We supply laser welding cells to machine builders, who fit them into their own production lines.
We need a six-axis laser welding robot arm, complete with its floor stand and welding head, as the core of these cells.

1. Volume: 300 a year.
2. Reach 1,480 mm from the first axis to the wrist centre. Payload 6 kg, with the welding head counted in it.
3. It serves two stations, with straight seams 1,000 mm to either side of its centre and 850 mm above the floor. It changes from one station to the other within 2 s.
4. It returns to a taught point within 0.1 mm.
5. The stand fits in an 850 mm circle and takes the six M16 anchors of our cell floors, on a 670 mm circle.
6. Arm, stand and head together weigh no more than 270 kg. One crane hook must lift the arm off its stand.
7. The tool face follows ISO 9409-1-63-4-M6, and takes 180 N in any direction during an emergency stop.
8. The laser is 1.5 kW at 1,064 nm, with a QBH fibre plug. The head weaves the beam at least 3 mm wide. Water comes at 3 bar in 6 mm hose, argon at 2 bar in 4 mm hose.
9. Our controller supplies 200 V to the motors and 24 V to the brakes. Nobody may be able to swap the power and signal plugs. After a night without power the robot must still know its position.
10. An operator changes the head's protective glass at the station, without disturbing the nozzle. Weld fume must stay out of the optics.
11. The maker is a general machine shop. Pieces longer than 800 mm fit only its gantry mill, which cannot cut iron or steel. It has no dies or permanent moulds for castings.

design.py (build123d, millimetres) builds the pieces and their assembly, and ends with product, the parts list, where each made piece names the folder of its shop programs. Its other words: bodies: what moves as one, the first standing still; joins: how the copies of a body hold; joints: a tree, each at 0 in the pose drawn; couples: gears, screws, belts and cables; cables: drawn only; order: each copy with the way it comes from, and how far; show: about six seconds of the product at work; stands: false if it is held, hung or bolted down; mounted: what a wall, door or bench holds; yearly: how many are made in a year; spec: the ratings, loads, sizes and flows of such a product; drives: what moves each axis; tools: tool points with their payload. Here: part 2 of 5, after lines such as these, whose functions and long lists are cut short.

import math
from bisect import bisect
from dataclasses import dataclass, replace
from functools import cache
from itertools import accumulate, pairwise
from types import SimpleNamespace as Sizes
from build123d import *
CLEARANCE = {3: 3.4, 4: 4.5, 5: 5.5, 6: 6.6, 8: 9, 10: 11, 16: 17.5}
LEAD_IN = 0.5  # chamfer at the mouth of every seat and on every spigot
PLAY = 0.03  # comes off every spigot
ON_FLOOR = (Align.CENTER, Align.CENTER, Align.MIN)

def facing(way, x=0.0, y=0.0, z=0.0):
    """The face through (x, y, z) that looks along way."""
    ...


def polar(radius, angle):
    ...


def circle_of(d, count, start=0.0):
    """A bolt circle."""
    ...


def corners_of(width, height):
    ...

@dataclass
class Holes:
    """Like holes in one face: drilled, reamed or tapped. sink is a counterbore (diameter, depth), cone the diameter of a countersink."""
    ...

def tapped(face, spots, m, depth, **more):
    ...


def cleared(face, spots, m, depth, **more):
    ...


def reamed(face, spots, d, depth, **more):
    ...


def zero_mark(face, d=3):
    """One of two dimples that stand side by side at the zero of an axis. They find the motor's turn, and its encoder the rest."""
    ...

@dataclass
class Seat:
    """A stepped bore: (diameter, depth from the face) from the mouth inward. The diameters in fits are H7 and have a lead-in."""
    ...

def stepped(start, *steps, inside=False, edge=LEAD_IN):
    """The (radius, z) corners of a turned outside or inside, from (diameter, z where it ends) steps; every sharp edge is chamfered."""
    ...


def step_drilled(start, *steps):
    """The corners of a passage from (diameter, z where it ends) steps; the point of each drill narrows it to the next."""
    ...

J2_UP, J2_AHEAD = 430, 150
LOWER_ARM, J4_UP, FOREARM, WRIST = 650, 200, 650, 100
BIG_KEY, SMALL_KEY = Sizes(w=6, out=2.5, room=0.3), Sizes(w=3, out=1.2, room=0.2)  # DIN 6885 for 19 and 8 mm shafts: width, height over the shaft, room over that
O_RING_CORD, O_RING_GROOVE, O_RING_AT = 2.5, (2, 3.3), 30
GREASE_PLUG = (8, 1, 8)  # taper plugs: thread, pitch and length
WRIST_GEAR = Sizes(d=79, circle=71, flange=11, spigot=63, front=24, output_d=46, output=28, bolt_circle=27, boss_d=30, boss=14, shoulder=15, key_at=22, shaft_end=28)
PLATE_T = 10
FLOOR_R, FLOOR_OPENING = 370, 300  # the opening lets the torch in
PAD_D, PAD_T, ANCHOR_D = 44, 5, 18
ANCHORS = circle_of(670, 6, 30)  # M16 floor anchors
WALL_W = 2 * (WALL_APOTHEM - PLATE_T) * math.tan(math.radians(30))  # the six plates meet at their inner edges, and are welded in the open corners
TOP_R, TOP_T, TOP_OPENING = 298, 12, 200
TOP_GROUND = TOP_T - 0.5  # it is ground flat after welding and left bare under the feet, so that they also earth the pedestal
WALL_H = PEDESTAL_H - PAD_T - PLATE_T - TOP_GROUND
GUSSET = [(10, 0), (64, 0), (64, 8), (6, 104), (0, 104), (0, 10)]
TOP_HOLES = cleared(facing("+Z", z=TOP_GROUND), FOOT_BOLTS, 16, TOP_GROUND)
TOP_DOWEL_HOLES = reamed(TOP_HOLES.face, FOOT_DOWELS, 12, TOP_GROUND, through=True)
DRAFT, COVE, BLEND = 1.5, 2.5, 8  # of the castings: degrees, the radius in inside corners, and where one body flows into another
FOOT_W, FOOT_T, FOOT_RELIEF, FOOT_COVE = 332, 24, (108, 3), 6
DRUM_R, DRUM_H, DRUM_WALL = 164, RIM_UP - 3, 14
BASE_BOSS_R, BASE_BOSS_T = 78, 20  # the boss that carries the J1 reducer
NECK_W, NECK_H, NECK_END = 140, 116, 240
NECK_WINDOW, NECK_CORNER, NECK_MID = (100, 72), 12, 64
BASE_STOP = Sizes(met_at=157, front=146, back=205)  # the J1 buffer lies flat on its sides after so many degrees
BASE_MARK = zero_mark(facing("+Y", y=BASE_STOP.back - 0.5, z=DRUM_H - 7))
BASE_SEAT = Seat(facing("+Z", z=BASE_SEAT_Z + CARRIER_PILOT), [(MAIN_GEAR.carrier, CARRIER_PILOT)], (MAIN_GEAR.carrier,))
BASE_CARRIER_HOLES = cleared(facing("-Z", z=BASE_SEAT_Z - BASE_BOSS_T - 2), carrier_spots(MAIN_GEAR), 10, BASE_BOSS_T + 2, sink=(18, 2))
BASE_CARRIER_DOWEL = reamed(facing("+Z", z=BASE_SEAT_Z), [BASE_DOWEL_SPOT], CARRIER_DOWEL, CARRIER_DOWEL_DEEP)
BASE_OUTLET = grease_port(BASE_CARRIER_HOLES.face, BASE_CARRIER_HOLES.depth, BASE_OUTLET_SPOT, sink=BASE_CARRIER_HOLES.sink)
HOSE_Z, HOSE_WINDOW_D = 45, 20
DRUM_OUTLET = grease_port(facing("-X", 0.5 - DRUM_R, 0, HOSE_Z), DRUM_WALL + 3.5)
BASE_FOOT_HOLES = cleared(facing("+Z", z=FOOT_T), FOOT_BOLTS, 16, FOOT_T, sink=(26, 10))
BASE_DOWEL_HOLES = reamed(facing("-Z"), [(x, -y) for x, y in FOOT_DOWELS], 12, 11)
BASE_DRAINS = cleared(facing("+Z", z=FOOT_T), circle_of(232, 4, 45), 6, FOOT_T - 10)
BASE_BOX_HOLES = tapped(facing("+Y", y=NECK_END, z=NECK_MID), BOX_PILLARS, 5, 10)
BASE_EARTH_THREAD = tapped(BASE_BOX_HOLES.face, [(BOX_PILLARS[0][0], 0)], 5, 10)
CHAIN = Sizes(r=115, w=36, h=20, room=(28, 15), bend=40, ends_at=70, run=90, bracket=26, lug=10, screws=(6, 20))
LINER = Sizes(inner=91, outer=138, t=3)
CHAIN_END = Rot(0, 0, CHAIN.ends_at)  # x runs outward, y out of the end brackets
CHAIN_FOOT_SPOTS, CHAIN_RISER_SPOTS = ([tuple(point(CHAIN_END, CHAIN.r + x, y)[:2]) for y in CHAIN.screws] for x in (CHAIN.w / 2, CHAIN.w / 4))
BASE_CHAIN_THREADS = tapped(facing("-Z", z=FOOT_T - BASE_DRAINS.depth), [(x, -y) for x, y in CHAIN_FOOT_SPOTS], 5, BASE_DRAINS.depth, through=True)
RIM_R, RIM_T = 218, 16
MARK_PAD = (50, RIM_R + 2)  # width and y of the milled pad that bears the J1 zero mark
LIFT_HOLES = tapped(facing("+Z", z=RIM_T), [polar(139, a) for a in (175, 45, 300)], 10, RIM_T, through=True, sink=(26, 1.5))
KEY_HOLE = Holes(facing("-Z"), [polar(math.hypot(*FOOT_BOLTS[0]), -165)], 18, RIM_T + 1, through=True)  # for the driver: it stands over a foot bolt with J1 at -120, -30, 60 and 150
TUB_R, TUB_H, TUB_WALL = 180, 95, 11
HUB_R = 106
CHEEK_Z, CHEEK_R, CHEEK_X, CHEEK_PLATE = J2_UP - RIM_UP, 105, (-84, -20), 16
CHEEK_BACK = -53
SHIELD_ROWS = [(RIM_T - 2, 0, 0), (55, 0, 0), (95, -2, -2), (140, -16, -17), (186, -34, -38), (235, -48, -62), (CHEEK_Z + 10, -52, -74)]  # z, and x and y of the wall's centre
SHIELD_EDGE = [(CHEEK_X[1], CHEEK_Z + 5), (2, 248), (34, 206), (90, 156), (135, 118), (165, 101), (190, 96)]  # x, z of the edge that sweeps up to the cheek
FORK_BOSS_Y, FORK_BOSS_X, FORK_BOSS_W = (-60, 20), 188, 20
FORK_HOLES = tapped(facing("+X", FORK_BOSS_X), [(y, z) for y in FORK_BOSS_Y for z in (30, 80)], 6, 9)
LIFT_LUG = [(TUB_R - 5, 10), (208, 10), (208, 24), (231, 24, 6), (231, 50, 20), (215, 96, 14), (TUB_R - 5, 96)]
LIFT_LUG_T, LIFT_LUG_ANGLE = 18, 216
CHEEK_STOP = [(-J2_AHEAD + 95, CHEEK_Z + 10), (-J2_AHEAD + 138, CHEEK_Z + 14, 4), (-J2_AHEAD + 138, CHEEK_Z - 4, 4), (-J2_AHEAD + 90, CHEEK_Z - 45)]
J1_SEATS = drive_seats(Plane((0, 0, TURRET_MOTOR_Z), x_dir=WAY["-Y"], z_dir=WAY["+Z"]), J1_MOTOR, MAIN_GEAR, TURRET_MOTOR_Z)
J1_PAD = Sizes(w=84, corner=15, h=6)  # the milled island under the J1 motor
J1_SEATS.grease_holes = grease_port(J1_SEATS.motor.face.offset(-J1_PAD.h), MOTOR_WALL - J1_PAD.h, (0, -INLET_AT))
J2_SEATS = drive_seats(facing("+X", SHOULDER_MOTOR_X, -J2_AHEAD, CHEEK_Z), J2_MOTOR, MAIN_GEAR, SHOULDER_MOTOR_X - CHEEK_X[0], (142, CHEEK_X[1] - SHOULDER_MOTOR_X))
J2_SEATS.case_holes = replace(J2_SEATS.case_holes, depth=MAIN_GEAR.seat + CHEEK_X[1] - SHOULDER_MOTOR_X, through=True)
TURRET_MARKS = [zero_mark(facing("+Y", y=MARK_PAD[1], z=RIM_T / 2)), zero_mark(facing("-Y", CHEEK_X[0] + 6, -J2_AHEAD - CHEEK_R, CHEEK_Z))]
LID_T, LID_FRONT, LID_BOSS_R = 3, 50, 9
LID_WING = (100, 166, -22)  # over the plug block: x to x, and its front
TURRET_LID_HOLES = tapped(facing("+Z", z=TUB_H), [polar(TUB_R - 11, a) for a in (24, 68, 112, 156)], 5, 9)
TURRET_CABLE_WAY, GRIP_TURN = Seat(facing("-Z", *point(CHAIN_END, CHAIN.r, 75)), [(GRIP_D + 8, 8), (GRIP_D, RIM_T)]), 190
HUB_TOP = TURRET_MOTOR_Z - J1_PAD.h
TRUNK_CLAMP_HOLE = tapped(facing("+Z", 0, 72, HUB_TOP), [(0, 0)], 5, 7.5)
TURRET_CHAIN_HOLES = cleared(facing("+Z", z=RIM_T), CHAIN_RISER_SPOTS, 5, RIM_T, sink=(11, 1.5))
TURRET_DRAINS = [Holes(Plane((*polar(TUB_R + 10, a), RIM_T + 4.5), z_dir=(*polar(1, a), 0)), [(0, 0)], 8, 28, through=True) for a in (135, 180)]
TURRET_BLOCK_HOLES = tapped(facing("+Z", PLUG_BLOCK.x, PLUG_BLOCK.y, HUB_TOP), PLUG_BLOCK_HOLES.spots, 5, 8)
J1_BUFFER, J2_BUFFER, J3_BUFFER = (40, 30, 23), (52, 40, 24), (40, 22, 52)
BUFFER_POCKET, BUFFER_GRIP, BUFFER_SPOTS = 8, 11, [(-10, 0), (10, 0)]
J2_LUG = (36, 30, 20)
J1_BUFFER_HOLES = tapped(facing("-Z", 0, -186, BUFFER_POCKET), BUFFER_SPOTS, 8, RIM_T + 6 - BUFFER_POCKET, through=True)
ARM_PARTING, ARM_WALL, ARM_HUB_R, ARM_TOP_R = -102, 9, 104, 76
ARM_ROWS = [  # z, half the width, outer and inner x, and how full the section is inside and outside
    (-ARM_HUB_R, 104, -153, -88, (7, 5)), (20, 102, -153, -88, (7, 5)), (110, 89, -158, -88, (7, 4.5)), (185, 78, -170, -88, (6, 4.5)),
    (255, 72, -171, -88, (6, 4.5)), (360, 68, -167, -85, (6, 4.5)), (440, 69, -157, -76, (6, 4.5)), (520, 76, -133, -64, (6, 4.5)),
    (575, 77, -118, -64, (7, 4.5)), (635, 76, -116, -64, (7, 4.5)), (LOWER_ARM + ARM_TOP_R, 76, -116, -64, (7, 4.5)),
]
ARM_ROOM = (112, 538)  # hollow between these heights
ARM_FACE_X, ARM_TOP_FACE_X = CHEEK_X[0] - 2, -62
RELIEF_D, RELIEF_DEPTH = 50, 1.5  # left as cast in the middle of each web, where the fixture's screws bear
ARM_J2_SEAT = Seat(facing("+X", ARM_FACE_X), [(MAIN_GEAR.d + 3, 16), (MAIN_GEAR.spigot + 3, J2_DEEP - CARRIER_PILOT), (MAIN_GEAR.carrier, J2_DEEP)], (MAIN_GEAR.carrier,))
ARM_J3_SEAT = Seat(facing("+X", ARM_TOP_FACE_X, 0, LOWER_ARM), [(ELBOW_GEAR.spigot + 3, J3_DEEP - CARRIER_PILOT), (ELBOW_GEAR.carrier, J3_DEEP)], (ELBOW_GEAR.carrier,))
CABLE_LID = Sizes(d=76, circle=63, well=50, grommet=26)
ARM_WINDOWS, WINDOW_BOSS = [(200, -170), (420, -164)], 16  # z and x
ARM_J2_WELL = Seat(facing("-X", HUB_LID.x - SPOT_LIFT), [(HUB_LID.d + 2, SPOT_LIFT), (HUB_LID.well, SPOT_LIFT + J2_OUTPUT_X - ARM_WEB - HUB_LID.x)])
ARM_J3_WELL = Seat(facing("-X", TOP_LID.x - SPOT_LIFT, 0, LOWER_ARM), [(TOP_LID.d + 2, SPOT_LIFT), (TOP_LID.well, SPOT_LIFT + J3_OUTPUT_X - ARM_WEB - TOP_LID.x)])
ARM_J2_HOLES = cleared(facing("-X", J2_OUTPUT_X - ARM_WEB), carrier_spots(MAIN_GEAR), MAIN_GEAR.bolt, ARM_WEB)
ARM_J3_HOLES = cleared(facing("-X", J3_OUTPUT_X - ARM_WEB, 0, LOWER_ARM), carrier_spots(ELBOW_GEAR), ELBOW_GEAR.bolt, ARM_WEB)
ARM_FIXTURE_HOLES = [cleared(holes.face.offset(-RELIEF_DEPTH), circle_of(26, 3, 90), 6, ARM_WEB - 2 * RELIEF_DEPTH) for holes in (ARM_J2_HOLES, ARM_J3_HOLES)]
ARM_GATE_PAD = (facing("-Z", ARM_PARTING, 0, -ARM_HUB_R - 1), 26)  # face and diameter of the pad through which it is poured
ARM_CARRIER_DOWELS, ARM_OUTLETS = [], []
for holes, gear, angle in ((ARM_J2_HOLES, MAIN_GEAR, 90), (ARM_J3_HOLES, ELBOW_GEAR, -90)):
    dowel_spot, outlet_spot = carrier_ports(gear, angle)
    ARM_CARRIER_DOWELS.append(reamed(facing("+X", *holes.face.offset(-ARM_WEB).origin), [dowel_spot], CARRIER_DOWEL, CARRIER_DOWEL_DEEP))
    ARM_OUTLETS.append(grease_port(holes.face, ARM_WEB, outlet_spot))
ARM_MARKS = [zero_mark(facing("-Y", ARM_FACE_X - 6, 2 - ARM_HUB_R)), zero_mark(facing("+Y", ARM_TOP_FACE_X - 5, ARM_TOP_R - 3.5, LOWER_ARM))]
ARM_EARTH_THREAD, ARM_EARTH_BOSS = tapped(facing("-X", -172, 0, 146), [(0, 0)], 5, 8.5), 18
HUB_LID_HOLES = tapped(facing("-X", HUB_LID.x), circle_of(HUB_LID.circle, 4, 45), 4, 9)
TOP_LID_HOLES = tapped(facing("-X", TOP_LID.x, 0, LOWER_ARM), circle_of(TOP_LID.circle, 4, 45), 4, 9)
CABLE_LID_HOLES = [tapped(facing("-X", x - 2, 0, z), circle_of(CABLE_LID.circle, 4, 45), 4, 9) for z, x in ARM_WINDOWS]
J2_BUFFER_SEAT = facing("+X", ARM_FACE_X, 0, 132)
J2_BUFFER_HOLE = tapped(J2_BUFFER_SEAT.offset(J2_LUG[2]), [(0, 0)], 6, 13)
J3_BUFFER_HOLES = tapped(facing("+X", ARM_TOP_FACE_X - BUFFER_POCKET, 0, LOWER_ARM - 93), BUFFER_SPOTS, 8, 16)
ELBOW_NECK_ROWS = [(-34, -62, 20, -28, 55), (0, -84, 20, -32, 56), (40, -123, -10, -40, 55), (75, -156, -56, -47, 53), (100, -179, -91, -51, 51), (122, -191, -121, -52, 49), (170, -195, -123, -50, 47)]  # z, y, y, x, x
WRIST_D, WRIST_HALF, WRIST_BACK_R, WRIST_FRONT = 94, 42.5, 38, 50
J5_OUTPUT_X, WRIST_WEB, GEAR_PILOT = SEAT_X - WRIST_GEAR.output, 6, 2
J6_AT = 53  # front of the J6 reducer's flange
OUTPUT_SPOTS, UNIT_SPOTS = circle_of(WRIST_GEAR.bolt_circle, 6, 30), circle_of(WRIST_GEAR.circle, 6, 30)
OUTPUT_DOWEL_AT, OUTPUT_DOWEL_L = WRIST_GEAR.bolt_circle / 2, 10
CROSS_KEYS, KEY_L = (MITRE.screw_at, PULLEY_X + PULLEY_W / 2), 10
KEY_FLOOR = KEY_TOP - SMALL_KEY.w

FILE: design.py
# Turned pieces of wrist and tool; z runs forward from the wrist centre.
CAP_D, CAP_SHELF, CAP_END = 85, J6_AT + 3, 74
CAP_OUTSIDE = stepped(WRIST_FRONT + 0.5, (CAP_D, CAP_END))
CAP_INSIDE = stepped(WRIST_FRONT + 0.5, (WRIST_GEAR.d + 0.2, J6_AT), (WRIST_GEAR.spigot + 0.4, CAP_SHELF), (WRIST_GEAR.d, CAP_END), inside=True)
CAP_HOLES = cleared(facing("+Z", z=CAP_SHELF), UNIT_SPOTS, 4, CAP_SHELF - J6_AT)
CAP_MARKS = [zero_mark(facing("-X", -CAP_D / 2, 0, z), 2) for z in (CAP_SHELF - 1.5, CAP_END - 3)]
ISO_FLANGE = Sizes(d=80, circle=63, recess=40, screw=6, dowel=6)  # ISO 9409-1-63-4-M6, with three more threads on the same circle
J6_OUTPUT = J6_AT + WRIST_GEAR.output
FLANGE_WEB = J6_OUTPUT + 8
FLANGE_OUTSIDE = stepped(CAP_END + 2, (ISO_FLANGE.d, WRIST))
FLANGE_INSIDE = stepped(CAP_END + 2, (WRIST_GEAR.spigot + 2, J6_OUTPUT - GEAR_PILOT), (WRIST_GEAR.output_d, J6_OUTPUT), (16, FLANGE_WEB), (ISO_FLANGE.recess, WRIST), inside=True)
FLANGE_OUTPUT_HOLES = cleared(facing("+Z", z=FLANGE_WEB), OUTPUT_SPOTS, 5, FLANGE_WEB - J6_OUTPUT)
FLANGE_OUTPUT_DOWEL = reamed(FLANGE_OUTPUT_HOLES.face, [(OUTPUT_DOWEL_AT, 0)], 4, FLANGE_OUTPUT_HOLES.depth, through=True)
FLANGE_MARK = zero_mark(facing("-X", -ISO_FLANGE.d / 2, 0, CAP_END + 5), 2)
FLANGE_DOWEL_SPOT, *FLANGE_SPOTS = circle_of(ISO_FLANGE.circle, 8, 90)
FLANGE_THREADS = tapped(facing("+Z", z=WRIST), FLANGE_SPOTS, ISO_FLANGE.screw, 12)
FLANGE_DOWEL_HOLE = reamed(FLANGE_THREADS.face, [FLANGE_DOWEL_SPOT], ISO_FLANGE.dowel, 8)
STEM_D, STEM_BORE, STEM_FLANGE, STEM_END = 50, 20, (82, 10), 175
STEM_OUTSIDE = stepped(WRIST - 4, (ISO_FLANGE.recess - PLAY, WRIST), (STEM_FLANGE[0], WRIST + STEM_FLANGE[1]), (STEM_D - PLAY, STEM_END))
STEM_INSIDE = stepped(WRIST - 4, (STEM_BORE, STEM_END), inside=True)
STEM_FLANGE_HOLES = cleared(facing("+Z", z=WRIST + STEM_FLANGE[1]), FLANGE_SPOTS, ISO_FLANGE.screw, STEM_FLANGE[1], sink=(11, 5))
STEM_DOWEL_HOLE = reamed(STEM_FLANGE_HOLES.face, [FLANGE_DOWEL_SPOT], ISO_FLANGE.dowel, STEM_FLANGE[1], through=True)
STEM_CIRCLE, SPACER_CIRCLE = 35, 68
STEM_THREADS = tapped(facing("+Z", z=STEM_END), circle_of(STEM_CIRCLE, 4, 45), 6, 14)
STEM_END_DOWEL = reamed(STEM_THREADS.face, [(0, STEM_CIRCLE / 2)], 5, 6)  # from here to the head, dowels clock every joint
SPACER_D, SPACER_WEB, SPACER_BORE, SPACER_END = 84, 8, 54, 217
SPACER_SPIGOT = (59, 2)
SPACER_OUTSIDE = stepped(STEM_END - 3, (SPACER_D, SPACER_END), (SPACER_SPIGOT[0] - PLAY, SPACER_END + SPACER_SPIGOT[1]))
SPACER_INSIDE = stepped(STEM_END - 3, (STEM_D, STEM_END), (STEM_BORE, STEM_END + SPACER_WEB), (SPACER_BORE, SPACER_END + SPACER_SPIGOT[1]), inside=True)
SPACER_HOLES = cleared(facing("+Z", z=STEM_END + SPACER_WEB), STEM_THREADS.spots, 6, SPACER_WEB)
SPACER_WEB_DOWEL = reamed(SPACER_HOLES.face, STEM_END_DOWEL.spots, 5, SPACER_WEB, through=True)
SPACER_THREADS = tapped(facing("+Z", z=SPACER_END), circle_of(SPACER_CIRCLE, 8), 5, 13)
SPACER_END_DOWEL = reamed(SPACER_THREADS.face, [polar(SPACER_CIRCLE / 2, 67.5)], 5, 6)

# Bracket and slide, in the same frame: y is up.
BRACKET_R, BRACKET_T, BRACKET_DROP = 41, 25, 104
BRACKET_CHAMFER, BRACKET_BEVEL = 1.5, (42, 4)  # round its front; length and size of the bevel over the fork
BRACKET_SEAT = Seat(facing("-Z", z=SPACER_END), [(SPACER_SPIGOT[0], SPACER_SPIGOT[1] + 0.5)], (SPACER_SPIGOT[0],))
SLIDE_W, SLIDE_T, SLIDE_Y, SLIDE_SCREW_Y = 54, 18, (-58, -138), -80
SLIDE_BACK, SLIDE_SHOULDER = SPACER_END + 2, -BRACKET_DROP - 2
BRACKET_HOLES = cleared(facing("+Z", z=SPACER_END + BRACKET_T), SPACER_THREADS.spots, 5, BRACKET_T, sink=(10, 10))
BRACKET_DOWEL_HOLE = reamed(BRACKET_SEAT.face, [(u, -v) for u, v in SPACER_END_DOWEL.spots], 5, 7)
BRACKET_CLAMP_HOLES = tapped(BRACKET_SEAT.face, [(-20, 48), (20, 48)], 6, 12)  # for the clamp that takes the umbilical's pull
CHEEK_HOLES = [cleared(facing(way, x, SLIDE_SCREW_Y, SLIDE_BACK + SLIDE_T / 2), [(0, 0)], 5, BRACKET_R - SLIDE_W / 2, sink=(10, 5)) for way, x in (("+X", BRACKET_R), ("-X", -BRACKET_R))]
SLIDE_THREADS = [tapped(holes.face.offset(SLIDE_W / 2 - BRACKET_R - PLAY), [(0, 0)], 5, 13) for holes in CHEEK_HOLES]
CHEEK_DOWEL_HOLES = reamed(CHEEK_HOLES[1].face, [(-14, 0), (14, 0)], 5, CHEEK_HOLES[1].depth, through=True)  # in the far cheek
SLIDE_DOWEL_HOLES = reamed(SLIDE_THREADS[1].face, CHEEK_DOWEL_HOLES.spots, 5, 11)
SADDLE_SPOTS, SADDLE_DOWEL_SPOTS = ([(-x, -129), (x, -129)] for x in (7, 15.5))
SLIDE_SADDLE_DOWELS = reamed(facing("+Z", z=SLIDE_BACK + SLIDE_T), SADDLE_DOWEL_SPOTS, 4, 7)
SLIDE_HOLES = cleared(facing("-Z", z=SLIDE_BACK), [(x, -y) for x, y in SADDLE_SPOTS], 5, SLIDE_T, sink=(10, 6))

# ---------------------------------------------------------------- laser head, from its mirror; the beam leaves along -z

MIRROR_AT, BEAM_TILT, FIBRE_TILT = (-331, -125), 36, 16  # y and z from the wrist centre; the fibre comes in 16 degrees above square
HEAD_W, HEAD_FRONT, HEAD_UNDER, HEAD_BACK = 40, -19, -48, 44
ARM_HALF, HEAD_ARM_END, SADDLE_T, SADDLE_TOP = 14, 104, 16, -120
FIBRE = Plane((0, 0, 0), x_dir=(1, 0, 0), z_dir=(0, *polar(1, FIBRE_TILT)))  # z runs out along the fibre, y down


def along_fibre(length, up):
    (y0, z0), (y1, z1) = polar(length, FIBRE_TILT), polar(up, FIBRE_TILT + 90)
    return y0 + y1, z0 + z1


def on_fibre_edge(y, up):
    """Where the upper or lower edge of the fibre arm passes y."""
    return y, y * math.tan(math.radians(FIBRE_TILT)) + up / math.cos(math.radians(FIBRE_TILT))


def in_head(y, z):
    """A (y, z) from the wrist centre, as the head has it."""
    (y0, z0), (y1, z1) = polar(y - MIRROR_AT[0], BEAM_TILT), polar(z - MIRROR_AT[1], BEAM_TILT + 90)
    return y0 + y1, z0 + z1


def saddle_root(y):
    slant = math.radians(BEAM_TILT - FIBRE_TILT)
    return in_head(y, MIRROR_AT[1] + ARM_HALF / math.cos(slant) - (y - MIRROR_AT[0]) * math.tan(slant))


def head_face(at, angle):
    return Plane((0, *at), x_dir=(1, 0, 0), z_dir=(0, *polar(1, angle)))


SADDLE_Y = -SLIDE_BACK - SLIDE_T
HEAD_OUTLINE = [
    (HEAD_FRONT, HEAD_UNDER, 3), (HEAD_BACK, HEAD_UNDER, 3), (*on_fibre_edge(HEAD_BACK, -ARM_HALF), 6.5), along_fibre(HEAD_ARM_END, -ARM_HALF), along_fibre(HEAD_ARM_END, ARM_HALF),
    (*saddle_root(SADDLE_Y), 6.5), (*in_head(SADDLE_Y, SADDLE_TOP), 2), (*in_head(SADDLE_Y - SADDLE_T, SADDLE_TOP), 2), (*saddle_root(SADDLE_Y - SADDLE_T), 6.5), (*on_fibre_edge(HEAD_FRONT, ARM_HALF), 3),
]
HEAD_LID = [(-18, -39, 3), (41, -39, 3), (*on_fibre_edge(41, ARM_HALF - 0.5), 3), (*on_fibre_edge(-18, ARM_HALF - 0.5), 3)]
HEAD_LID_T = 3
HEAD_LID_THREADS = tapped(facing("+X", HEAD_W / 2), [(-12, -35), (14, -35), (37, -35), (37, -8), (37, 19), (-12, -14), (-14, 4)], 3, 6)
HEAD_PANEL = Sizes(w=32, h=44, z=-19, depth=0.6)  # sunk in the front
SADDLE_THREADS = tapped(head_face(in_head(SADDLE_Y, SADDLE_SPOTS[0][1]), BEAM_TILT), [(x, 0) for x, _ in SADDLE_SPOTS], 5, 10)
SADDLE_DOWEL_HOLES = reamed(SADDLE_THREADS.face, [(x, 0) for x, _ in SADDLE_DOWEL_SPOTS], 4, 6)
COLLIMATOR_L, COLLIMATOR_W, COLLIMATOR_SPOTS = 48, 38, corners_of(29, 18)
WOBBLE = Sizes(begin=-13, end=44, w=38, h=16, nose=22, nose_l=5, ring_at=-2.6, screws=corners_of(30, 0)[:2], screws_at=22, cover_screws=(10, 34))
MIRROR = (15, 25, 1.5)  # an ellipse that the slanting beam sees as a 15 mm round
DRIVER = Sizes(begin=52, end=102, w=38, h=25, screws_at=77)
WOBBLE_GRIP, NOZZLE_END = 10, 169

# Optics for 1.5 kW. The fibre ends 50 before the first lens, the beam is 8 to 10 across, and the focus lies 4.6 beyond the nozzle
LENS_D, LENS_BORE, BEAM_D, CELL_THREAD = 20, 20.1, 16, (22, 1, 10)
WINDOW_T, LENS_T, COLLIMATOR_SPACER_L = 2, 4, 33
WINDOW_SEAL = Sizes(bore=16.5, cord=2, gap=1.6)  # it seals and springs the glass
WINDOW_ROOM = WINDOW_SEAL.gap + WINDOW_T
FIBRE_SOCKET = Sizes(nose=43, thread=8, out=15, plug_d=15.5, plug=45)  # QBH: the plug goes 45 deep
COLLIMATOR_SPIGOT = (24, 2)

# The room of mirror and lenses is closed against fume by O-rings at all three windows, the lid, the wobble motor and the collimator, and by the drawer's gasket
HEAD_RING = Sizes(bore=21, cord=1.5, groove=(1.25, 2))
HEAD_RING_D, WOBBLE_RING_BORE = HEAD_RING.bore + 2 * HEAD_RING.cord, WOBBLE.nose - 2 * HEAD_RING.groove[0]


def lens_cell(face, *steps, length=CELL_THREAD[2]):
    """A thread, and behind it the bore of the optics."""
    d, pitch, _ = CELL_THREAD
    return Sizes(seat=Seat(face, [(d - pitch, length + 2 * pitch), *steps]), thread=tapped(face, [(0, 0)], d, length, fine=pitch))


# The collimating lens lies in the head's arm, behind spacer, window, seal and the fibre socket's nose.
COLLIMATOR_CELL = lens_cell(facing("+Z", z=COLLIMATOR_L), (LENS_BORE, COLLIMATOR_L + COLLIMATOR_SPIGOT[1]))
COLLIMATOR_DEEP = FIBRE_SOCKET.nose + WINDOW_ROOM + COLLIMATOR_SPACER_L + LENS_T
COLLIMATOR_SPACER = stepped(0, (LENS_D, COLLIMATOR_SPACER_L), edge=0.2), stepped(0, (BEAM_D + 1, COLLIMATOR_SPACER_L), inside=True, edge=0.2)
FIBRE_BORE = Holes(FIBRE.offset(HEAD_ARM_END), [(0, 0)], BEAM_D, HEAD_ARM_END - 5, through=True)
ARM_CELL = Seat(FIBRE_BORE.face, [(COLLIMATOR_SPIGOT[0], COLLIMATOR_SPIGOT[1] + HEAD_RING.groove[0]), (LENS_BORE, COLLIMATOR_DEEP - COLLIMATOR_L)], (COLLIMATOR_SPIGOT[0], LENS_BORE))
COLLIMATOR_THREADS = tapped(FIBRE_BORE.face, COLLIMATOR_SPOTS, 3, 8)
COLLIMATOR_HOLES = cleared(COLLIMATOR_CELL.seat.face, COLLIMATOR_SPOTS, 3, COLLIMATOR_L, sink=(6, COLLIMATOR_L - 24))
SOCKET_LOCK_THREADS = tapped(facing("+X", COLLIMATOR_W / 2), [(0, 12), (0, 30)], 3, (COLLIMATOR_W - LENS_D) / 2 + 1, through=True)

# One ring holds the focusing lens and, on an O-ring below it, a fixed window that covers it while the drawer is out. Under them a drawer pulls out of the far side; in its cup a screwed ring holds the protective window down on its O-ring
FOCUS_DEEP, FOCUS_THREAD, RING_NOSE, RING_L, RING_SLOT = 18.5, 9, 2.4, 5.9, (2, 1.5)
RING_OUTSIDE, RING_INSIDE = stepped(0, (LENS_D - 0.2, RING_NOSE), (CELL_THREAD[0], RING_L), edge=0.3), stepped(0, (BEAM_D + 1, RING_L), inside=True, edge=0.3)
DRAWER = Sizes(z=-40, w=25, t=7.9, corner=3.2, end=13, nose=1, play=0.1, bore=15, front=(38, 16, 3), front_t=5, screws=31.4)
DRAWER_GASKET = Sizes(t=1, gap=0.8)  # the drawer's nose bottoms, and so sets the squeeze
DRAWER_MOUTH = facing("-X", -HEAD_W / 2, 0, DRAWER.z)
DRAWER_TOP, DRAWER_FLOOR = (DRAWER.z + way * (DRAWER.t + DRAWER.play) / 2 for way in (1, -1))
FOCUS_CELL = lens_cell(facing("-Z", z=DRAWER.z), (LENS_BORE, FOCUS_DEEP), (BEAM_D, -DRAWER.z), length=FOCUS_THREAD)
WINDOW_RING = Sizes(thread=22, pitch=0.75, bore=18, t=2.5)  # a retaining ring for 20 mm optics
CUP_DEEP, CUP_THREAD, CUP_MOUTH = 6.7, 3.2, (21.3, 4.4)
DRAWER_CUP = Seat(facing("+Z", z=DRAWER.t / 2), [CUP_MOUTH, (LENS_BORE, CUP_DEEP), (DRAWER.bore, DRAWER.t)], (LENS_BORE,))
DRAWER_CUP_THREAD = tapped(DRAWER_CUP.face, [(0, 0)], WINDOW_RING.thread, CUP_THREAD, fine=WINDOW_RING.pitch)
DRAWER_THREADS = tapped(DRAWER_MOUTH, corners_of(DRAWER.screws, 0)[:2], 3, 6)
DRAWER_HOLES = cleared(facing("-X", -HEAD_W / 2 - DRAWER_GASKET.gap - DRAWER.front_t), DRAWER_THREADS.spots, 3, DRAWER.front_t)

# The drawer slides in over a chamfered PTFE ring, which an O-ring on the nozzle holder presses against it. A lip in the head lets the ring rise 0.3
SLIDE_SEAL = Sizes(bore=21, cord=2, gap=1.7)
SLIDE_ROOM, SLIDE_LIP, SLIDE_RISE = (24.6, 3), 22.5, 0.3
SLIDE_RING_SEAT = Seat(facing("-Z", z=HEAD_UNDER), [SLIDE_ROOM, (SLIDE_LIP, DRAWER.z - HEAD_UNDER)])
SLIDE_RING_H = DRAWER_FLOOR + DRAWER.play - HEAD_UNDER
SLIDE_RING_OUTSIDE = [
    *stepped(0.2, (SLIDE_SEAL.bore - 1.2, SLIDE_SEAL.gap), (SLIDE_ROOM[0] - 0.2, SLIDE_ROOM[1] - SLIDE_RISE), (SLIDE_LIP - 0.2, SLIDE_RING_H - 0.6), edge=0),
    ((SLIDE_LIP - 0.2) / 2 - 1, SLIDE_RING_H),
]
SLIDE_RING_INSIDE = [(DRAWER.bore / 2, 0.2), (DRAWER.bore / 2, SLIDE_RING_H - LEAD_IN), (DRAWER.bore / 2 + LEAD_IN, SLIDE_RING_H)]
HOLDER_THREADS = tapped(facing("-Z", z=HEAD_UNDER), corners_of(18, 31), 3, 8)

MIRROR_ROOM = Seat(HEAD_LID_THREADS.face, [(18, HEAD_W - 9)])
WOBBLE_FACE, DRIVER_FACE = head_face(along_fibre(0, ARM_HALF), FIBRE_TILT + 90), head_face(along_fibre(0, -ARM_HALF), FIBRE_TILT - 90)
WOBBLE_SEAT = Seat(WOBBLE_FACE, [(WOBBLE.nose, ARM_HALF + 10)], (WOBBLE.nose,))
WOBBLE_THREADS = tapped(WOBBLE_FACE, [(x, WOBBLE.screws_at) for x, _ in WOBBLE.screws], 4, 8)
DRIVER_THREADS = tapped(DRIVER_FACE, [(x, -DRIVER.screws_at) for x, _ in WOBBLE.screws], 4, 8)
GAS_Y, GAS_Z, GAS_PORT_Z = 27, -34, 76
GAS_PORTS = [tapped(face, [(0, 0)], 5, 6) for face in (facing("-Z", 0, GAS_Y, HEAD_UNDER), facing("-X", -HEAD_W / 2, GAS_Y, GAS_Z))]
GAS_WAYS = [Holes(port.face, [(0, 0)], 4.2, depth + 2) for port, depth in zip(GAS_PORTS, (GAS_Z - HEAD_UNDER, HEAD_W / 2))]

# The chiller's water goes in and out at the far side, and turns in a plugged cross drilling beside mirror and lens
WATER_X, WATER_Y, WATER_Z, WATER_D = 8, (18, 31), -17, 5
WATER_PORTS = tapped(facing("-X", -HEAD_W / 2, 0, WATER_Z), [(-y, 0) for y in WATER_Y], 6, 7)
WATER_PLUG_PORT = tapped(facing("+Y", WATER_X, HEAD_BACK, WATER_Z), [(0, 0)], GREASE_PLUG[0], GREASE_PLUG[2] + 1, fine=GREASE_PLUG[1])
WATER_WAYS = [Holes(WATER_PORTS.face, WATER_PORTS.spots, WATER_D, HEAD_W / 2 + WATER_X + 2), Holes(WATER_PLUG_PORT.face, [(0, 0)], WATER_D, HEAD_BACK - WATER_Y[0] + 2)]

# Nozzle pieces; z runs along the beam from the mirror. With the tube screwed right in, a 10 beam that wobbles 4 wide sweeps 8.2 at the tube's mouth,
# 7.3 and 6.2 at its steps, 5.3 at the tip's mouth and 4.7 at its step
NOZZLE_TUBE_END, NOZZLE_D, TIP_D = 158, 11, 12
NOZZLE_BORES, TIP_BORES = [(10.5, 104), (9, 130), (8.3, NOZZLE_TUBE_END)], (6.2, 5.5)
TUBE_THREAD, TIP_THREAD, TIP_PITCH, RELIEF_W = 14, 9, 0.75, 2
TUBE_IN_HOLDER, LOCK_NUT_L, TIP_IN_TUBE = 12, 12, 8
HOLDER_BEGIN, HOLDER_END, HOLDER_D, HOLDER_NECK, HOLDER_CONE = -HEAD_UNDER, 96, 30, (18, 52, 70), 82
HOLDER_FLANGE = Sizes(blank=48, w=HEAD_W, length=-2 * HEAD_FRONT, corner=10)
HOLDER_OUTSIDE = [(HOLDER_FLANGE.blank / 2, HOLDER_BEGIN), (HOLDER_FLANGE.blank / 2, HOLDER_NECK[1]), (HOLDER_D / 2, HOLDER_NECK[1]), (HOLDER_D / 2, HOLDER_CONE), (8.5, HOLDER_END)]
HOLDER_HOLES = Holes(facing("+Z", z=HOLDER_NECK[1]), HOLDER_THREADS.spots, 4, HOLDER_NECK[1] - HOLDER_BEGIN, through=True)  # their play centres the nozzle on the beam
HOLDER_BORE, HOLDER_FLAT = (14.5, 80), HOLDER_D / 2 - 1  # the gas valve seals on the flat
HOLDER_INSIDE = step_drilled(HOLDER_BEGIN, HOLDER_BORE, (TUBE_THREAD - 1, HOLDER_END))
HOLDER_GAS_PORT = tapped(facing("-Y", 0, -HOLDER_FLAT, GAS_PORT_Z), [(0, 0)], 5, HOLDER_FLAT - 6, through=True)
LOCK_NUT_D, LOCK_NUT_END = 17, HOLDER_END + LOCK_NUT_L  # the tube screws 5 in or out to suit the focus, and this knurled nut locks it
LOCK_NUT_OUTSIDE, LOCK_NUT_INSIDE = stepped(HOLDER_END, (LOCK_NUT_D, LOCK_NUT_END)), stepped(HOLDER_END, (TUBE_THREAD - 1, LOCK_NUT_END), inside=True, edge=0)
NOZZLE_TUBE_BEGIN, TIP_BEGIN, TIP_CONE = HOLDER_END - TUBE_IN_HOLDER, NOZZLE_TUBE_END - TIP_IN_TUBE, NOZZLE_END - 6  # the tip is knurled up to its cone
NOZZLE_TUBE_OUTSIDE = stepped(NOZZLE_TUBE_BEGIN, (TUBE_THREAD, LOCK_NUT_END), (NOZZLE_D, NOZZLE_TUBE_END), edge=0.3)
NOZZLE_TUBE_INSIDE = step_drilled(NOZZLE_TUBE_BEGIN, *NOZZLE_BORES)
TIP_OUTSIDE = [*stepped(TIP_BEGIN, (TIP_THREAD, NOZZLE_TUBE_END), (TIP_D, TIP_CONE), edge=0.6)[:-2], (TIP_D / 2, TIP_CONE), (3.5, NOZZLE_END)]
TIP_INSIDE = step_drilled(TIP_BEGIN, *zip(TIP_BORES, (TIP_CONE, NOZZLE_END)))

THREADS = {  # diameter, pitch, from z to z
    "ring in head": (*CELL_THREAD[:2], RING_NOSE, RING_L),
    "holder for tube": (TUBE_THREAD, 1, HOLDER_END, HOLDER_BORE[1]),
    "tube in holder": (TUBE_THREAD, 1, NOZZLE_TUBE_BEGIN, LOCK_NUT_END),
    "nut for tube": (TUBE_THREAD, 1, LOCK_NUT_END, HOLDER_END),
    "tube for tip": (TIP_THREAD, TIP_PITCH, NOZZLE_TUBE_END, TIP_BEGIN - 2),
    "tip in tube": (TIP_THREAD, TIP_PITCH, TIP_BEGIN, NOZZLE_TUBE_END - RELIEF_W),
}


# ---------------------------------------------------------------- features that many pieces share


def polygon(corners, plane=Plane.XY):
    """A sketch through (u, v) corners; a third number rounds that corner."""
    with BuildSketch(plane) as sketch:
        Polygon(*(c[:2] for c in corners), align=None)
        for u, v, radius in (c for c in corners if len(c) == 3):
            fillet(sketch.vertices().sort_by_distance((u, v, 0))[0], radius)
    return sketch.sketch


def tangents(arcs, inset=0.0):
    """The straights between neighbouring (u, v, radius) arcs of an outline that runs anticlockwise."""
    straights = []
    for (u0, v0, r0), (u1, v1, r1) in pairwise([*arcs, arcs[0]]):
        normal = math.atan2(v1 - v0, u1 - u0) - math.acos((r0 - r1) / math.hypot(u1 - u0, v1 - v0))
        straights.append([(u + (r - inset) * math.cos(normal), v + (r - inset) * math.sin(normal)) for u, v, r in ((u0, v0, r0), (u1, v1, r1))])
    return straights


def wrapped(arcs, plane=Plane.XY, inset=0.0):
    """A sketch of arcs and the straights that touch them, drawn in by inset."""
    straights = tangents(arcs, inset)
    with BuildSketch(plane) as sketch:
        with BuildLine():
            for before, straight in pairwise([straights[-1], *straights]):
                TangentArc(before[1], straight[0], tangent=Vector(before[1]) - Vector(before[0]))
                Line(*straight)
        make_face()
    return sketch.sketch


def rectangle(plane, width, height, radius=0.0, at=(0, 0)):
    with BuildSketch(plane) as sketch:
        with Locations(at):
            RectangleRounded(width, height, radius) if radius else Rectangle(width, height)
    return sketch.sketch


def prism(corners, plane, length, mode=Mode.ADD):
    """Extrudes an outline from plane along its normal."""
    extrude(polygon(corners, plane), length, dir=plane.z_dir, mode=mode)


def turned(corners, face=Plane.XY, mode=Mode.ADD):
    """Revolves (radius, height) corners about the normal of face."""
    half = Plane(face.origin, x_dir=face.x_dir, z_dir=-face.y_dir)
    revolve(polygon(corners, half), Axis(face.origin, face.z_dir), mode=mode)


def rod(d, begin, end, face=Plane.XY, mode=Mode.ADD, draft=0.0):
    """A round between two heights over face; draft narrows it toward its end."""
    turned([(0, begin), (d / 2, begin), (d / 2 - abs(end - begin) * math.tan(math.radians(draft)), end), (0, end)], face, mode)


def solid_of(outside, inside=None):
    """The whole section of a turned piece."""
    return [*outside, *(inside[::-1] if inside else [(0, outside[-1][1]), (0, outside[0][1])])]


def bore(*seats):
    for seat in seats:
        turned(seat.section(), seat.face, Mode.SUBTRACT)


def drill(*patterns):
    for holes in patterns:
        with BuildPart() as bit:
            turned(holes.section())
        with Locations(*holes.places()):
            add(bit.part, mode=Mode.SUBTRACT)


def buffer_seat(holes, size):
    """The floor of the pocket that takes a stop buffer's thrust."""
    return rectangle(holes.face, size[0] + 0.2, size[1] + 0.2, 4.2)


def buffer_pocket(holes, size):
    extrude(buffer_seat(holes, size), BUFFER_POCKET + 6, mode=Mode.SUBTRACT)


def o_ring_groove(d, middle, groove=O_RING_GROOVE):
    (depth, width), r = groove, d / 2
    turned([(r - depth, middle - width / 2), (r, middle - width / 2), (r, middle + width / 2), (r - depth, middle + width / 2)], mode=Mode.SUBTRACT)


def keyway(shaft_d, key, begin, end):
    """On the +x side of a hub's bore."""
    with Locations((0, 0, begin)):
        Box(shaft_d / 2 + key.out + key.room, key.w, end - begin, align=(Align.MIN, Align.CENTER, Align.MIN), mode=Mode.SUBTRACT)


def key_outline(width, middle, length, x=0.0):
    """A round-ended key or its seat, on the +x side of a shaft."""
    with BuildSketch(facing("+X", x, 0, middle)) as sketch:
        SlotOverall(length, width, rotation=90)
    return sketch.sketch


def keyseat(middle, length=KEY_L):
    extrude(key_outline(SMALL_KEY.w, middle, length, KEY_FLOOR), SMALL_KEY.w, mode=Mode.SUBTRACT)


def section(x, y0, y1, z0, z1, n, mid, slope):
    """The outline of a flowing body across X at x. n says how full it is above and below mid, its widest line; both halves lean in by slope."""
    y, half, edges = (y0 + y1) / 2, (y1 - y0) / 2, []
    for high, power in zip((z1 - mid, z0 - mid), n):
        lean = min(slope * abs(high), 0.6 * half)
        turns = [k * math.pi / 400 for k in range(401)]
        rise = [abs(math.sin(t)) ** (2 / power) if 0 < k < 400 else 0 for k, t in enumerate(turns)]
        fine = [Vector(x, y + (half - lean * r) * math.copysign(abs(math.cos(t)) ** (2 / power), math.cos(t)), mid + high * r) for t, r in zip(turns, rise)]
        run = [0, *accumulate((b - a).length for a, b in pairwise(fine))]
        spots = [(bisect(run, s := run[-1] * k / 12) - 1, s) for k in range(1, 12)]
        points = [fine[0], *(fine[i] + (fine[i + 1] - fine[i]) * ((s - run[i]) / (run[i + 1] - run[i])) for i, s in spots), fine[-1]]
        ways = [Vector(0, -lean, way * high).normalized() * (run[-1] / 12) for way in (1, -1)]
        edges.append(Edge.make_spline(points, ways, parameters=list(range(13)), scale=False))
    return Wire(edges)


def closed(row, depth, how):
    """Rows that close an end over depth: as a "barrel" about Z, or "flat" with an edge of that radius."""
    x, y0, y1, z0, z1, n, mid = row
    y, rows = (y0 + y1) / 2, []
    for f in (0.12, 0.2, 0.3, 0.4, 0.5, 0.6, 0.7, 0.8, 0.87, 0.93, 0.97, 0.99, 1):
        fy, fz, edge = (f, 1 - (1 - f) ** 4 * 0.5, 0) if how == "barrel" else (1, 1, abs(depth) * (1 - f))
        rows.append((x + depth * (1 - math.sqrt(1 - f * f)), y + (y0 - y) * fy + edge, y + (y1 - y) * fy - edge, mid + (z0 - mid) * fz + edge, mid + (z1 - mid) * fz - edge, n, mid))
    return rows


def even(rows):
    """Rows at even steps, on curves that pass through the given ones and never overshoot them."""
    flat = [(*r[:5], *r[5], r[6]) for r in rows]
    steps = [math.hypot(b[0] - a[0], max(abs(v - u) for u, v in zip(a[1:5], b[1:5]))) for a, b in pairwise(flat)]
    rates = [[(v - u) / h for u, v in zip(a, b)] for (a, b), h in zip(pairwise(flat), steps)]
    slopes = [rates[0], *([2 * p * q / (p + q) if p * q > 0 else 0 for p, q in zip(a, b)] for a, b in pairwise(rates)), rates[-1]]
    out, count = [], min(max(round(sum(steps) / 15), 16), 44)
    for i in range(count):
        s, k = i * sum(steps) / (count - 1), 0
        while k < len(steps) - 1 and s > steps[k]:
            s, k = s - steps[k], k + 1
        t, h = s / steps[k], steps[k]
        r = [(1 + 2 * t) * (1 - t) ** 2 * a + t * (1 - t) ** 2 * h * p + t * t * (3 - 2 * t) * b + t * t * (t - 1) * h * q for a, b, p, q in zip(flat[k], flat[k + 1], slopes[k], slopes[k + 1])]
        out.append((*r[:5], (r[5], r[6]), r[7]))
    return out


def flowing(rows, at, wall=0.0, start=None, end=None, draft=DRAFT):
    """A smooth solid along the X of at, through rows (x, y0, y1, z0, z1, n, mid); with wall, the room inside it. start and end close its ends."""
    if wall:
        near = [(rows[max(k - 1, 0)], rows[min(k + 1, len(rows) - 1)]) for k in range(len(rows))]
        rows = [(r[0], *(r[i] + wall * math.hypot(1, (b[i] - a[i]) / (b[0] - a[0])) * (1 if i % 2 else -1) for i in range(1, 5)), *r[5:]) for r, (a, b) in zip(rows, near)]
    if start:
        rows = closed((rows[0][0] + wall, *rows[0][1:]), start[0] - wall, start[1]) + rows[1:]
    if end:
        rows = rows[:-1] + closed((rows[-1][0] - wall, *rows[-1][1:]), wall - end[0], end[1])[::-1]
    rows = even(rows)
    near = [(rows[max(k - 1, 0)], rows[min(k + 1, len(rows) - 1)]) for k in range(len(rows))]
    steep = [min(math.hypot(1, max(abs(b[1] - a[1]), abs(b[2] - a[2])) / (b[0] - a[0])), 4) for a, b in near]
    return Solid.make_loft([at * section(*r, math.tan(math.radians(draft)) * s) for r, s in zip(rows, steep)])


UPRIGHT = Plane((0, 0, 0), x_dir=(0, 0, 1), z_dir=(1, 0, 0))  # rows that run up a link and part across x
SLOPE = math.tan(math.radians(DRAFT))


# ---------------------------------------------------------------- pedestal


def make_floor_plate():
    with BuildPart() as part:
        with BuildSketch():
            RegularPolygon(FLOOR_R, 6, rotation=30)
            Circle(FLOOR_OPENING / 2, mode=Mode.SUBTRACT)
            with Locations(*ANCHORS):
                Circle(ANCHOR_D / 2, mode=Mode.SUBTRACT)
        extrude(amount=PLATE_T)
    return part.part


def make_floor_pad():
    with BuildPart() as part:
        with BuildSketch():
            Circle(PAD_D / 2)
            Circle(ANCHOR_D / 2, mode=Mode.SUBTRACT)
        extrude(amount=PAD_T)
    return part.part


def make_pedestal_wall():
    with BuildPart() as part:
        extrude(rectangle(Plane.XY, WALL_W, WALL_H, at=(0, WALL_H / 2)), PLATE_T)
    return part.part


def make_gusset():
    with BuildPart() as part:
        prism(GUSSET, Plane.XY, PLATE_T)
    return part.part


def top_plate_outline():
    with BuildSketch() as sketch:
        RegularPolygon(TOP_R, 6, rotation=30)
        Circle(TOP_OPENING / 2, mode=Mode.SUBTRACT)
        with Locations(*TOP_HOLES.spots):
            Circle(TOP_HOLES.d / 2, mode=Mode.SUBTRACT)
    return sketch.sketch


def make_top_plate():
    with BuildPart() as part:
        extrude(top_plate_outline(), TOP_GROUND)
        drill(TOP_DOWEL_HOLES)
    return part.part


# ---------------------------------------------------------------- base


@cache
def base_skin():
    """The base as its pattern leaves it; it parts half way up the foot."""
    with BuildPart() as part:
        Box(FOOT_W + 2, FOOT_W + 2, FOOT_T, align=ON_FLOOR)
        top_r, top = DRUM_R - SLOPE * (DRUM_H - FOOT_T), BASE_SEAT.face.origin.Z
        turned([(0, FOOT_T - 1), (DRUM_R + 2 * FOOT_COVE, FOOT_T - 1), (DRUM_R + 2 * FOOT_COVE, FOOT_T), (DRUM_R, FOOT_T, FOOT_COVE), (top_r, DRUM_H), (0, DRUM_H)])
        extrude(rectangle(Plane.XY.offset(FOOT_T / 2), FOOT_W, FOOT_W, 6), DRUM_H, taper=DRAFT, mode=Mode.INTERSECT)
        extrude(rectangle(facing("-Z", z=FOOT_T / 2), FOOT_W, FOOT_W, 6), FOOT_T / 2, taper=DRAFT)
        neck = rectangle(Plane.XY.offset(FOOT_T / 2), NECK_W + 4, NECK_END, 4, (0, NECK_END / 2 + 4))
        extrude(neck, NECK_H - FOOT_T / 2, taper=DRAFT)
        extrude(neck, -FOOT_T / 4, taper=DRAFT)
        swing = math.radians(180 - BASE_STOP.met_at)
        flank = [(y * math.tan(swing) - J1_BUFFER[0] / 2 / math.cos(swing), y, 6) for y in (BASE_STOP.front, BASE_STOP.back)]
        extrude(polygon([*flank, *((-x, y, r) for x, y, r in flank[::-1])], Plane.XY.offset(NECK_H)), DRUM_H - NECK_H, taper=DRAFT)
        # the well in which the harness loops round the boss, and the hollow under the boss
        turned([(BASE_BOSS_R + 4, FOOT_T, 8), (top_r - DRUM_WALL - 1, FOOT_T, 8), (top_r - DRUM_WALL + 3, DRUM_H + 1), (0, DRUM_H + 1), (0, top), (BASE_BOSS_R, top)], mode=Mode.SUBTRACT)
        ceiling = BASE_CARRIER_HOLES.face.origin.Z
        turned([(0, -1), (top_r - 10, -1), (top_r - 14, 10, 4), (BASE_BOSS_R - 10, 10, 10), (BASE_BOSS_R - 14, ceiling, 4), (0, ceiling)], mode=Mode.SUBTRACT)
        for size in ((FOOT_RELIEF[0], FOOT_W + 10), (FOOT_W + 10, FOOT_RELIEF[0])):
            extrude(rectangle(Plane.XY, *size), FOOT_RELIEF[1], taper=30, mode=Mode.SUBTRACT)
    return part.part


def neck_way(beyond=0.0):
    """The cored passage from the connector box into the drum."""
    with BuildPart() as part:
        extrude(rectangle(BASE_BOX_HOLES.face.offset(beyond), *NECK_WINDOW, NECK_CORNER), DRUM_R - DRUM_WALL - 30 - NECK_END - beyond)
    return part.part


def hose_window():
    with BuildPart() as part:
        rod(HOSE_WINDOW_D, BASE_BOSS_R - 20, BASE_BOSS_R + 10, facing("-X", z=HOSE_Z))
    return part.part


def make_base():
    with BuildPart() as part:
        add(base_skin())
        split(bisect_by=BASE_BOX_HOLES.face, keep=Keep.BOTTOM)
        add([neck_way(), hose_window()], mode=Mode.SUBTRACT)
        bore(BASE_SEAT)
        drill(BASE_DRAINS, BASE_CARRIER_HOLES, BASE_FOOT_HOLES, BASE_DOWEL_HOLES, BASE_BOX_HOLES)
        drill(BASE_CARRIER_DOWEL, BASE_OUTLET, DRUM_OUTLET, BASE_EARTH_THREAD, BASE_CHAIN_THREADS, BASE_MARK)
    return part.part


def make_well_liner():
    """The chain's foot clamps it at two notches; the well's drains stay open."""
    with BuildPart() as part:
        with BuildSketch():
            Circle(LINER.outer)
            Circle(LINER.inner, mode=Mode.SUBTRACT)
            with Locations(*BASE_DRAINS.spots):
                Circle(BASE_DRAINS.d / 2 + 1, mode=Mode.SUBTRACT)
            for x, y in CHAIN_FOOT_SPOTS:
                with Locations(Pos(x, y) * CHAIN_END * Pos(CHAIN.lug / 2, 0)):
                    SlotCenterToCenter(CHAIN.lug, CLEARANCE[BASE_CHAIN_THREADS.d], mode=Mode.SUBTRACT)
        extrude(amount=LINER.t)
    return part.part


# ---------------------------------------------------------------- turret


def turret_hull(inset):
    """The tub's wall, which leans forward as it rises to the cheek."""
    with BuildPart() as part:
        for z, x, y in SHIELD_ROWS:
            with BuildSketch(Plane((x, y, z), x_dir=(0, 1, 0), z_dir=(0, 0, 1))):
                Circle(TUB_R + 2 - inset - SLOPE * min(z, TUB_H))
        loft()
    return part.part


@cache
def turret_skin():
    cheek = facing("+X", 0, -J2_AHEAD, CHEEK_Z)
    far, near = CHEEK_X
    back = CHEEK_BACK
    with BuildPart() as room:
        add(turret_hull(TUB_WALL))
        # the cheek stands on a plate and a rib
        prism([(near, -300), (near, back), (far - 1, back), (far - 1, back - TUB_WALL), (near - CHEEK_PLATE, back - TUB_WALL, 8), (near - CHEEK_PLATE, -300)], Plane.XY, 400, Mode.SUBTRACT)
        for u, v in TURRET_LID_HOLES.spots:
            rod(2 * LID_BOSS_R + 4, 0, TUB_H + 1, facing("+Z", u, v), Mode.SUBTRACT, DRAFT)
    with BuildPart() as part:
        add(turret_hull(0))
        add(room.part, mode=Mode.SUBTRACT)
        prism([(-300, 300), (-300, -300), (far, -300), (far, back), (near, back), (near, -90), (300, -90), (300, 300)], Plane.XY.offset(TUB_H + 30), 300, Mode.SUBTRACT)
        prism([(-300, 300), (-300, -120), (far, -120), (far, back), (near, back), (near, -37), (300, -37), (300, 300)], Plane.XY.offset(TUB_H), 31, Mode.SUBTRACT)
        prism([(-38, TUB_H), (-36, TUB_H), (-36, TUB_H + 16), (-74, TUB_H + 16)], Plane.YZ.offset(TUB_R - 30), 40, Mode.SUBTRACT)
        with BuildSketch(Plane.XZ) as sweep_up:
            with BuildLine():
                Spline(*SHIELD_EDGE)
                Polyline(SHIELD_EDGE[-1], (SHIELD_EDGE[-1][0], 400), (near, 400), SHIELD_EDGE[0])
            make_face()
        extrude(amount=300, both=True, mode=Mode.SUBTRACT)
        with BuildSketch(Plane.YZ.offset(far)):
            Polygon((-230, TUB_H + 31), (-160, TUB_H + 31), (-119, TUB_H), (-119, TUB_H + 40), (-230, TUB_H + 40), align=None)
        extrude(amount=150, dir=(-1, 0, 0), mode=Mode.SUBTRACT)
        turned([(0, far), (CHEEK_R, far), (CHEEK_R, near, 3), (0, near)], cheek)
        prism(CHEEK_STOP, Plane.YZ.offset(far + 2), 24)
        turned([(0, 0), (RIM_R - 1, 0, 6), (RIM_R, RIM_T / 2), (RIM_R - 1, RIM_T, 6), (0, RIM_T)])
        fillet(part.edges(Select.NEW), BLEND)
        extrude(rectangle(Plane.XY.offset(RIM_T / 2), MARK_PAD[0], 20, 0, (0, MARK_PAD[1] - 9)), RIM_T / 2, both=True, taper=2 * DRAFT)
        turned([(0, RIM_T - 1), (HUB_R + 8, RIM_T - 1), (HUB_R + 8, RIM_T), (HUB_R + 2, RIM_T, 2 * COVE), (HUB_R, HUB_TOP - 4, 8), (HUB_R - 20, HUB_TOP), (0, HUB_TOP)])
        extrude(rectangle(Plane.XY.offset(HUB_TOP), J1_PAD.w, J1_PAD.w, J1_PAD.corner), J1_PAD.h)
        for y in FORK_BOSS_Y:
            left, right = ((math.sqrt((TUB_R - TUB_WALL / 2) ** 2 - v**2), v) for v in (y - FORK_BOSS_W, y + FORK_BOSS_W))
            prism([left, (FORK_BOSS_X, y - FORK_BOSS_W / 2 + 2), (FORK_BOSS_X, y + FORK_BOSS_W / 2 - 2), right], Plane.XY.offset(RIM_T), TUB_H - RIM_T)
        prism(LIFT_LUG, Plane.XZ.rotated((0, 0, LIFT_LUG_ANGLE)).offset(-LIFT_LUG_T / 2), LIFT_LUG_T)
    return part.part


def make_turret():
    with BuildPart() as part:
        add(turret_skin())
        split(bisect_by=facing("+Y", y=MARK_PAD[1]), keep=Keep.BOTTOM)
        for seats in (J1_SEATS, J2_SEATS):
            bore(seats.motor, seats.gear)
            drill(seats.motor_holes, seats.case_holes, seats.grease_holes)
        bore(TURRET_CABLE_WAY)
        buffer_pocket(J1_BUFFER_HOLES, J1_BUFFER)
        drill(*TURRET_DRAINS, TURRET_CHAIN_HOLES, TURRET_LID_HOLES, TURRET_BLOCK_HOLES, TRUNK_CLAMP_HOLE, FORK_HOLES, J1_BUFFER_HOLES)
        drill(LIFT_HOLES, KEY_HOLE, *TURRET_MARKS)
    return part.part


def make_turret_lid():
    with BuildPart() as part:
        with BuildSketch() as lid:
            Circle(TUB_R)
            split(bisect_by=Plane.XZ.offset(-LID_FRONT), keep=Keep.BOTTOM)
            fillet(lid.vertices().group_by(Axis.Y)[0], 5)
            inner, outer, front = LID_WING
            add(polygon([(inner, front, 5), (outer, front, 5), (outer, LID_FRONT + 5), (inner, LID_FRONT + 5)]))
            with Locations(*TURRET_LID_HOLES.spots):
                Circle(CLEARANCE[5] / 2, mode=Mode.SUBTRACT)
        extrude(amount=LID_T)
    return part.part


# ---------------------------------------------------------------- lower arm


def arm_rows():
    return [(z, -half, half, outer, inner, full, ARM_PARTING) for z, half, outer, inner, full in ARM_ROWS]


def stop_lug(face, mode=Mode.ADD):
    width, height, proud = J2_LUG
    extrude(rectangle(face, width, height, 5), proud, taper=DRAFT, mode=mode)


@cache
def arm_skin():
    with BuildPart() as part:
        add(flowing(arm_rows(), UPRIGHT, start=(ARM_HUB_R, "barrel"), end=(ARM_TOP_R, "barrel")))
        rod(2 * ARM_HUB_R - 4, ARM_PARTING - ARM_FACE_X + 2, 0, ARM_J2_SEAT.face, draft=DRAFT)
        rod(2 * ARM_TOP_R - 6, ARM_PARTING - ARM_TOP_FACE_X + 2, 0, ARM_J3_SEAT.face, draft=DRAFT)
        rod(ARM_GATE_PAD[1], -8, 0, ARM_GATE_PAD[0])
        rod(ARM_EARTH_BOSS, -12, 0, ARM_EARTH_THREAD.face, draft=2 * DRAFT)
        for holes in CABLE_LID_HOLES:
            rod(CABLE_LID.d + 4, -WINDOW_BOSS - 8, 0, holes.face, draft=2 * DRAFT)
        for face, (width, height, _) in ((J2_BUFFER_SEAT, J2_BUFFER), (J3_BUFFER_HOLES.face.offset(BUFFER_POCKET), J3_BUFFER)):
            extrude(rectangle(face.offset(-8), width + 12, height + 16, 8), 8, taper=10)
        stop_lug(J2_BUFFER_SEAT)
    return part.part


@cache
def arm_room():
    """The hollow that the harness runs up, with its two windows."""
    low, high = ARM_ROOM
    rows = [row for row in arm_rows() if low - 10 < row[0] < high + 40]
    rows = [(low, *rows[0][1:]), *rows[1:-1], (high, *rows[-1][1:])]
    with BuildPart() as part:
        add(flowing(rows, UPRIGHT, ARM_WALL, (ARM_WALL + 4, "flat"), (ARM_WALL + 4, "flat")))
        for holes in CABLE_LID_HOLES:
            rod(CABLE_LID.d + 2, -WINDOW_BOSS, 0, holes.face, Mode.SUBTRACT)
            rod(CABLE_LID.well, -WINDOW_BOSS - 5, 1, holes.face)
    return part.part


def web_reliefs(holes):
    """The sunk middle of a hub's web, on both its sides."""
    with BuildPart() as part:
        rod(RELIEF_D, 0, 5, holes.face)
        rod(RELIEF_D, -holes.depth - 5, -holes.depth, holes.face)
    return part.part


def make_lower_arm():
    with BuildPart() as part:
        add(arm_skin())
        add(arm_room(), mode=Mode.SUBTRACT)
        bore(ARM_J2_SEAT, ARM_J3_SEAT, ARM_J2_WELL, ARM_J3_WELL)
        for holes in ARM_FIXTURE_HOLES:
            add(web_reliefs(holes), mode=Mode.SUBTRACT)
            drill(holes)
        buffer_pocket(J3_BUFFER_HOLES, J3_BUFFER)
        drill(ARM_J2_HOLES, ARM_J3_HOLES, HUB_LID_HOLES, TOP_LID_HOLES, *CABLE_LID_HOLES, J2_BUFFER_HOLE, J3_BUFFER_HOLES)
        drill(*ARM_CARRIER_DOWELS, *ARM_OUTLETS, *ARM_MARKS, ARM_EARTH_THREAD)
    return part.part


# ---------------------------------------------------------------- elbow


def neck_rows():
    return [(z, -back, -front, far, near, (6, 6), 0) for z, front, back, far, near in ELBOW_NECK_ROWS]
